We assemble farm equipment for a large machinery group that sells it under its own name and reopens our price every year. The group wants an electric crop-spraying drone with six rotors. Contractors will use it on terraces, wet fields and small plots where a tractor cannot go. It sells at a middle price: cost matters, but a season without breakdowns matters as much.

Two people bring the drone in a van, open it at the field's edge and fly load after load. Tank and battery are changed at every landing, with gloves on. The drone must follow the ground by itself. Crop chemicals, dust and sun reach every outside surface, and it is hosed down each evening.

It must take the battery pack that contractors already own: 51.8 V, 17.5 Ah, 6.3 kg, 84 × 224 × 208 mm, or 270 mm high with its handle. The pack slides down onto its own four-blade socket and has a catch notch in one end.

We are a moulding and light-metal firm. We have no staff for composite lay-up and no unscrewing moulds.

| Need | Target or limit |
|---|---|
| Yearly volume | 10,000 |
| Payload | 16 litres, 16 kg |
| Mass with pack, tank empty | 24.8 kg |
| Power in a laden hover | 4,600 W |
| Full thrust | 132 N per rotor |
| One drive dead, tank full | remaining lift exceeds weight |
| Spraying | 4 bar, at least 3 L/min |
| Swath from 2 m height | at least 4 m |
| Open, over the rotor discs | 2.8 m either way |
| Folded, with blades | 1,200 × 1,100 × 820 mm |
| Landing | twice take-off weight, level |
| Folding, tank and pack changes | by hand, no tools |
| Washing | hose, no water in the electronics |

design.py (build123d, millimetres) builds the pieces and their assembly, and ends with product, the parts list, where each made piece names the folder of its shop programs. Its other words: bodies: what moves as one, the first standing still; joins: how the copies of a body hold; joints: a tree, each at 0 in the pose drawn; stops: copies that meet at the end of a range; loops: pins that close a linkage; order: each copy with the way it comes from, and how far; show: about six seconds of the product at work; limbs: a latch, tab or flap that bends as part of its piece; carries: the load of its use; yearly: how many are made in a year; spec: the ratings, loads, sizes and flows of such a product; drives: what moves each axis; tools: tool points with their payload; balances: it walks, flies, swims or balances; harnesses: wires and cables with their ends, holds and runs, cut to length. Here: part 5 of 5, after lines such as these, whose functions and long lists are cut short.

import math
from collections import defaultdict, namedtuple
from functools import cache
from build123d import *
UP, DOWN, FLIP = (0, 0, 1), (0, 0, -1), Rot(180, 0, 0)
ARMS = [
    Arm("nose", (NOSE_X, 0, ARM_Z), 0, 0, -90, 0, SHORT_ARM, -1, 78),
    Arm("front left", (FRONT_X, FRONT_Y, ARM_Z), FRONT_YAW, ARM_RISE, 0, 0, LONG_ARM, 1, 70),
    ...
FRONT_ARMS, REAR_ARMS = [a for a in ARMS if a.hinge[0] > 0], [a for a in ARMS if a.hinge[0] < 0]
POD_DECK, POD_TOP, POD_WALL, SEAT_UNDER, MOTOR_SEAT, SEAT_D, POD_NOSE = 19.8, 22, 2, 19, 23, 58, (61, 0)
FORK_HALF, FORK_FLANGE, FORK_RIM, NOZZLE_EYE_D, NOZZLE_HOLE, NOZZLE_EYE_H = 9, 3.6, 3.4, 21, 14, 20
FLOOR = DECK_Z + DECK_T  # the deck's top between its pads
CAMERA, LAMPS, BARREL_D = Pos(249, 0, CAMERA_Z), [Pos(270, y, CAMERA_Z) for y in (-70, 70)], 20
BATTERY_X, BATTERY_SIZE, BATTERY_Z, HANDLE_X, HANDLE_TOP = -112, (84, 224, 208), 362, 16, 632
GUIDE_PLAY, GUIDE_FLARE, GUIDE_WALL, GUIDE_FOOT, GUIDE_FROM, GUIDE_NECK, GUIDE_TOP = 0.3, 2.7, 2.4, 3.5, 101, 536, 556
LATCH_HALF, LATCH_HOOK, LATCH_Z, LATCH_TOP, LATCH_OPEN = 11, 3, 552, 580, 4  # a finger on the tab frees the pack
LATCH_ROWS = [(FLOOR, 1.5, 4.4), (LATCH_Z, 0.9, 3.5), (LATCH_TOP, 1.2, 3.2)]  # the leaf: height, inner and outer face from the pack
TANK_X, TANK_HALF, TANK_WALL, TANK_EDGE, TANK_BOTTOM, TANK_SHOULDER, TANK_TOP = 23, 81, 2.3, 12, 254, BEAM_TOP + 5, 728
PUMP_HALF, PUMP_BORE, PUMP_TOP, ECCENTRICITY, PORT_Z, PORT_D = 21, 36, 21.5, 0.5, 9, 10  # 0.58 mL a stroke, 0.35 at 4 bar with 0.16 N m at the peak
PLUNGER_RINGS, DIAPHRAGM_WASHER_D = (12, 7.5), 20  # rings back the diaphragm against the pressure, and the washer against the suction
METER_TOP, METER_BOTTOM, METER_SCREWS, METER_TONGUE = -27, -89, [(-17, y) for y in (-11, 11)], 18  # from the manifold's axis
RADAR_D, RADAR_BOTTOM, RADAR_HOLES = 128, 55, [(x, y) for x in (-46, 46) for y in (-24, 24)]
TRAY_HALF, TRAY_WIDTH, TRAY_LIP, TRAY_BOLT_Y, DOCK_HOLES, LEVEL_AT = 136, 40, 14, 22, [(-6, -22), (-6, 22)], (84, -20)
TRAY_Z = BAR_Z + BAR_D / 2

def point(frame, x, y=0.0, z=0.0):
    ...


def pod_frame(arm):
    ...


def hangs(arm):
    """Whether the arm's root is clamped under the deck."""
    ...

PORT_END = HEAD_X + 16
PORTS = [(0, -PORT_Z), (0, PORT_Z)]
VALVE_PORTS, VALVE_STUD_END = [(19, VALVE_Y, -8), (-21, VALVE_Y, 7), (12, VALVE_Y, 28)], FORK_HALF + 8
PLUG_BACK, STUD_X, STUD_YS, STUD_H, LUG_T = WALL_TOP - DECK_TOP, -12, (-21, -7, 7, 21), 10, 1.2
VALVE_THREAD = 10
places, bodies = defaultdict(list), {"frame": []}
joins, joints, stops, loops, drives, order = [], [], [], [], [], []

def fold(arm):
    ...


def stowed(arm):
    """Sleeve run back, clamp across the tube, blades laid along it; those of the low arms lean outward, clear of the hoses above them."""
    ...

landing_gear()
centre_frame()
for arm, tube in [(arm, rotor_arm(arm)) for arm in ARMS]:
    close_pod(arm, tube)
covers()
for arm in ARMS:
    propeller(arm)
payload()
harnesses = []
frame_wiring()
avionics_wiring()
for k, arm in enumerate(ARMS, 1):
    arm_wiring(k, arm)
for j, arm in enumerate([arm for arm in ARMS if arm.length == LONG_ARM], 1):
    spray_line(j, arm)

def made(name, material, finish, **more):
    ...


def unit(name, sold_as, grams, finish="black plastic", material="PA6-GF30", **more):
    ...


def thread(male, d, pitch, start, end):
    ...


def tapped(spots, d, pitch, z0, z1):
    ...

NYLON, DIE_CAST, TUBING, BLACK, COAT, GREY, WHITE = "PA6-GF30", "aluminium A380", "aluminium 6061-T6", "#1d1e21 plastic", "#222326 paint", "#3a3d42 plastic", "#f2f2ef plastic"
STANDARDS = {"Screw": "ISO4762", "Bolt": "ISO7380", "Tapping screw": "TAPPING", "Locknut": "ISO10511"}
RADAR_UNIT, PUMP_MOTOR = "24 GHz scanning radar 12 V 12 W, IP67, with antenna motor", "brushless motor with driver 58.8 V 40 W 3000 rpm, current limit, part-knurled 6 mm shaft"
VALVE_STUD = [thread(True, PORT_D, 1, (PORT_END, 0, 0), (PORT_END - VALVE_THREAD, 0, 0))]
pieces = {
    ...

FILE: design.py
    **unit("Pivot spacer", "spacer 6.2 x 10 x 10", 3.8, "stainless steel", "stainless steel 304"),
    **made("Fork", NYLON, BLACK),
    **unit("Nozzle body", "nozzle holder with drip stop and 8 mm push-in inlet", 12, threads=[thread(True, 12, 1.5, (0, 0, -NOZZLE_EYE_H), (0, 0, -NOZZLE_EYE_H - 9))]),
    **unit("Nozzle tip", "flat-fan spray tip 110-01 in its wing cap, 0.45 L/min", 6, "#e8482e plastic", "acetal (POM)", threads=[thread(False, 12, 1.5, (0, 0, 0), (0, 0, -9.5))]),
    **unit("Tip strainer", "100-mesh tip strainer with stainless screen", 0.5, "green plastic", "PP"),
    **unit("Bleed valve", "8 mm push-in tee with bleed valve and M6 stud", 16, threads=[thread(True, 6, 1, (0, 0, 0), (0, -VALVE_STUD_END, 0))]),
    **unit("Aerial", "2.4 GHz rod aerial with M6 stud", 14, threads=[thread(True, 6, 1, (0, 0, 0), (0, 0, 10))]),
    **unit("Radio", "RTK receiver and 2.4 GHz radio link module 12 V 6 W", 60, "aluminium", "aluminium 6061-T6"),
    **unit("Satellite antenna", "helical GNSS antenna with M12 stud", 35, threads=[thread(True, 12, 1, (0, 0, 0), (0, 0, -10))]),
    **unit("Camera", "FPV camera 12 V 2 W, M20 barrel, IP67", 25, threads=[thread(True, BARREL_D, 1, (0, 0, 0), (0, 0, -16))]),
    **unit("Lamp", "LED spot lamp 12 V 3 W, M20 barrel, IP67", 18, "#c9ccd2 plastic", "aluminium 6061-T6", threads=[thread(True, BARREL_D, 1, (0, 0, 0), (0, 0, -16))]),
    **unit("Battery socket", "four-blade battery connector 60 V 2 x 120 A, M5 studs", 80, threads=[thread(True, 5, 0.8, (STUD_X, y, PLUG_BACK), (STUD_X, y, PLUG_BACK + STUD_H)) for y in STUD_YS]),
    **unit("Battery", "flight battery 14S 51.8 V 17.5 Ah in a metal case, with protection board, thermistor and switch, IP54", 6300, "#a9adb3 paint", "aluminium 6061-T6"),
    **made("Tank", "HDPE", WHITE),
    **made("Filler cap", "PP", "#2a2c31 plastic"),
    **made("Tank pad", "rubber EPDM", "black rubber"), **made("Strainer", "PP", BLACK), **made("Cap seal", "rubber EPDM", "black rubber"),
    **unit("Breather", "snap-in duckbill vent valve for a 6 mm hole", 0.3, "black rubber", "rubber EPDM"),
    **unit("Outlet valve", "self-closing tank outlet valve with a 100-mesh screen, which screws out of its 22 mm spin-weld boss", 30, material="HDPE"),
    **unit("Tank dock", "dry-break coupling socket with 12 mm push-in elbow", 45, material="PP", threads=tapped(DOCK_HOLES, 4, 0.7, 0, 8)),
    **unit("Level detector", "capacitive level switch M12, 12 V, 8 mm range", 25, threads=[thread(True, 12, 1, (0, 0, 0), (0, 0, -14))]),
    **made("Pump bracket", "aluminium 5052-H32", COAT), **made("Pump case", NYLON, BLACK), **made("Plunger", "acetal (POM)", "white plastic"),
    **made("Eccentric", "brass C360", "brass"), **made("Diaphragm", "rubber FKM", "black rubber"), **made("Pump head", "PP-GF30", BLACK, threads=[thread(False, PORT_D, 1, (PORT_END, y, z), (PORT_END - VALVE_THREAD, y, z)) for y, z in PORTS]),
    "Pump bearing": {"bought": "BEARING 6900"},
    "Tail bearing outer ring": {"bought": "BEARING 686"}, "Tail bearing inner ring": {"bought": "BEARING 686"},
    **unit("Diaphragm washer", f"fender washer 3.2 x {DIAPHRAGM_WASHER_D} x 0.8", 1.9, "stainless steel", "stainless steel 316"),
    **unit("Pump motor", PUMP_MOTOR, 95, COAT, "aluminium 6061-T6"), **unit("Pump rotor", PUMP_MOTOR, 30, "steel", "steel C45"),
    **unit("Inlet valve", "check valve M10 x 1 with sealing ring and 8 mm stem", 3, material="PP", threads=VALVE_STUD),
    **unit("Delivery valve", "check valve M10 x 1 with sealing ring and 8 mm push-in swivel elbow", 5, material="PP", threads=VALVE_STUD),
    **unit("Manifold", "push-in manifold, one 10 mm inlet and four 8 mm outlets", 38, material="PP"),
    **unit("Flow meter", "electromagnetic flow meter 12 V, 0.45 to 5 L/min, 12 mm push-in", 90, threads=tapped(METER_SCREWS, 4, 0.7, METER_TOP - 4, METER_TOP - 12)),
    **made("Skid", TUBING, COAT), **made("Leg", TUBING, COAT), **made("Cross bar", TUBING, COAT),
    **made("Skid tee A", NYLON, BLACK), **made("Skid tee B", NYLON, BLACK), **made("Bar tee A", NYLON, BLACK), **made("Bar tee B", NYLON, BLACK),
    **made("Leg socket A", NYLON, BLACK), **made("Leg socket B", NYLON, BLACK), **made("Foot", "rubber EPDM", "black rubber"),
    **made("Radar tray", "aluminium 5052-H32", COAT),
    **unit("Radar", RADAR_UNIT, 400, material="PC", threads=tapped(RADAR_HOLES, 4, 0.7, TRAY_Z, TRAY_Z - 12)), **unit("Radar antenna", RADAR_UNIT, 200, "copper", "FR4"),
    "Nut M6": {"bought": "ISO4035 M6"},
    **unit("Nut M12", "panel nut M12 x 1", 4, "nickel", "brass C360", threads=tapped([(0, 0)], 12, 1, 0, 4)),
    **unit("Nut M20", "panel nut M20 x 1", 6, "nickel", "brass C360", threads=tapped([(0, 0)], BARREL_D, 1, 0, 4)),
    # Screws that go into metal have a locking patch
    **{name: {"bought": f"{STANDARDS[kind]} {size}", "material": "stainless steel 316"} for name in places for kind, _, size in [name.rpartition(" ")] if kind in STANDARDS},
}

spraying = {**{f"{arm.name} rotor": stowed(arm)[f"{arm.name} rotor"] + 1800 * arm.hand for arm in ARMS}, **{f"pump {k}": 1440 for k in range(1, 5)}, "radar": 1080}
made_ready = {name: value for arm in ARMS for name, value in stowed(arm).items() if "rotor" not in name}
folds = lambda arms: {f"{arm.name} fold": fold(arm) for arm in arms}
LOW_ARMS, HIGH_ARMS = [a for a in ARMS if hangs(a) or not a.hinge[1]], [a for a in FRONT_ARMS if a.hinge[1]]
LATCH_ROOT = (BATTERY_X, -BATTERY_SIZE[1] / 2 - sum(LATCH_ROWS[0][1:]) / 2, FLOOR + GUIDE_FOOT + 1)

product = {
    "name": "Spraying hexacopter, 16 litres",
    "yearly": 10000,
    "pieces": pieces,
    "bodies": bodies,
    "joins": joins,
    "joints": joints,
    "stops": stops,
    "limbs": [{"name": "latch", "of": "Battery latch-1", "box": [(BATTERY_X - LATCH_HALF - 1, LATCH_ROOT[1] - 3, LATCH_ROOT[2]), (BATTERY_X + LATCH_HALF + 1, LATCH_ROOT[1] + 8, LATCH_TOP + 1)],
               "at": LATCH_ROOT, "axis": (1, 0, 0), "range": [0, LATCH_OPEN]}],
    "loops": loops,
    "drives": drives,
    "tools": [{"on": "Tank-1", "at": [TANK_X, 0, 480], "payload_kg": 16}],
    "balances": True,
    "harnesses": harnesses,
    "order": order,
    "show": [
        {"move": spraying, "seconds": 3.5, "steady": True},
        {"move": made_ready, "seconds": 1},
        {"move": folds(LOW_ARMS), "seconds": 1},
        {"move": folds(HIGH_ARMS), "seconds": 1},
    ],
    "carries": [{"on": ["Tank-1"], "newtons": 160}],
    "spec": {
        "grams": 24800,
        "volts": 51.8,
        "watts": 4600,  # in a laden hover
        "loads": [{"on": f"Motor mount-{k}", "newtons": 132, "way": UP, "at": point(pod_frame(ARMS[k - 1]), 0, 0, MOTOR_SEAT)} for k in (1, 2)] + [{"in": "Pump head-1", "bar": 4}],  # full thrust; pump pressure
        "flows": [{"of": "water", "bar": 4, "in": [TANK_X, 0, TANK_BOTTOM - 15], "out": point(places["Nozzle tip"][0], 0, 0, -4), "bore": 3}],
    },
}
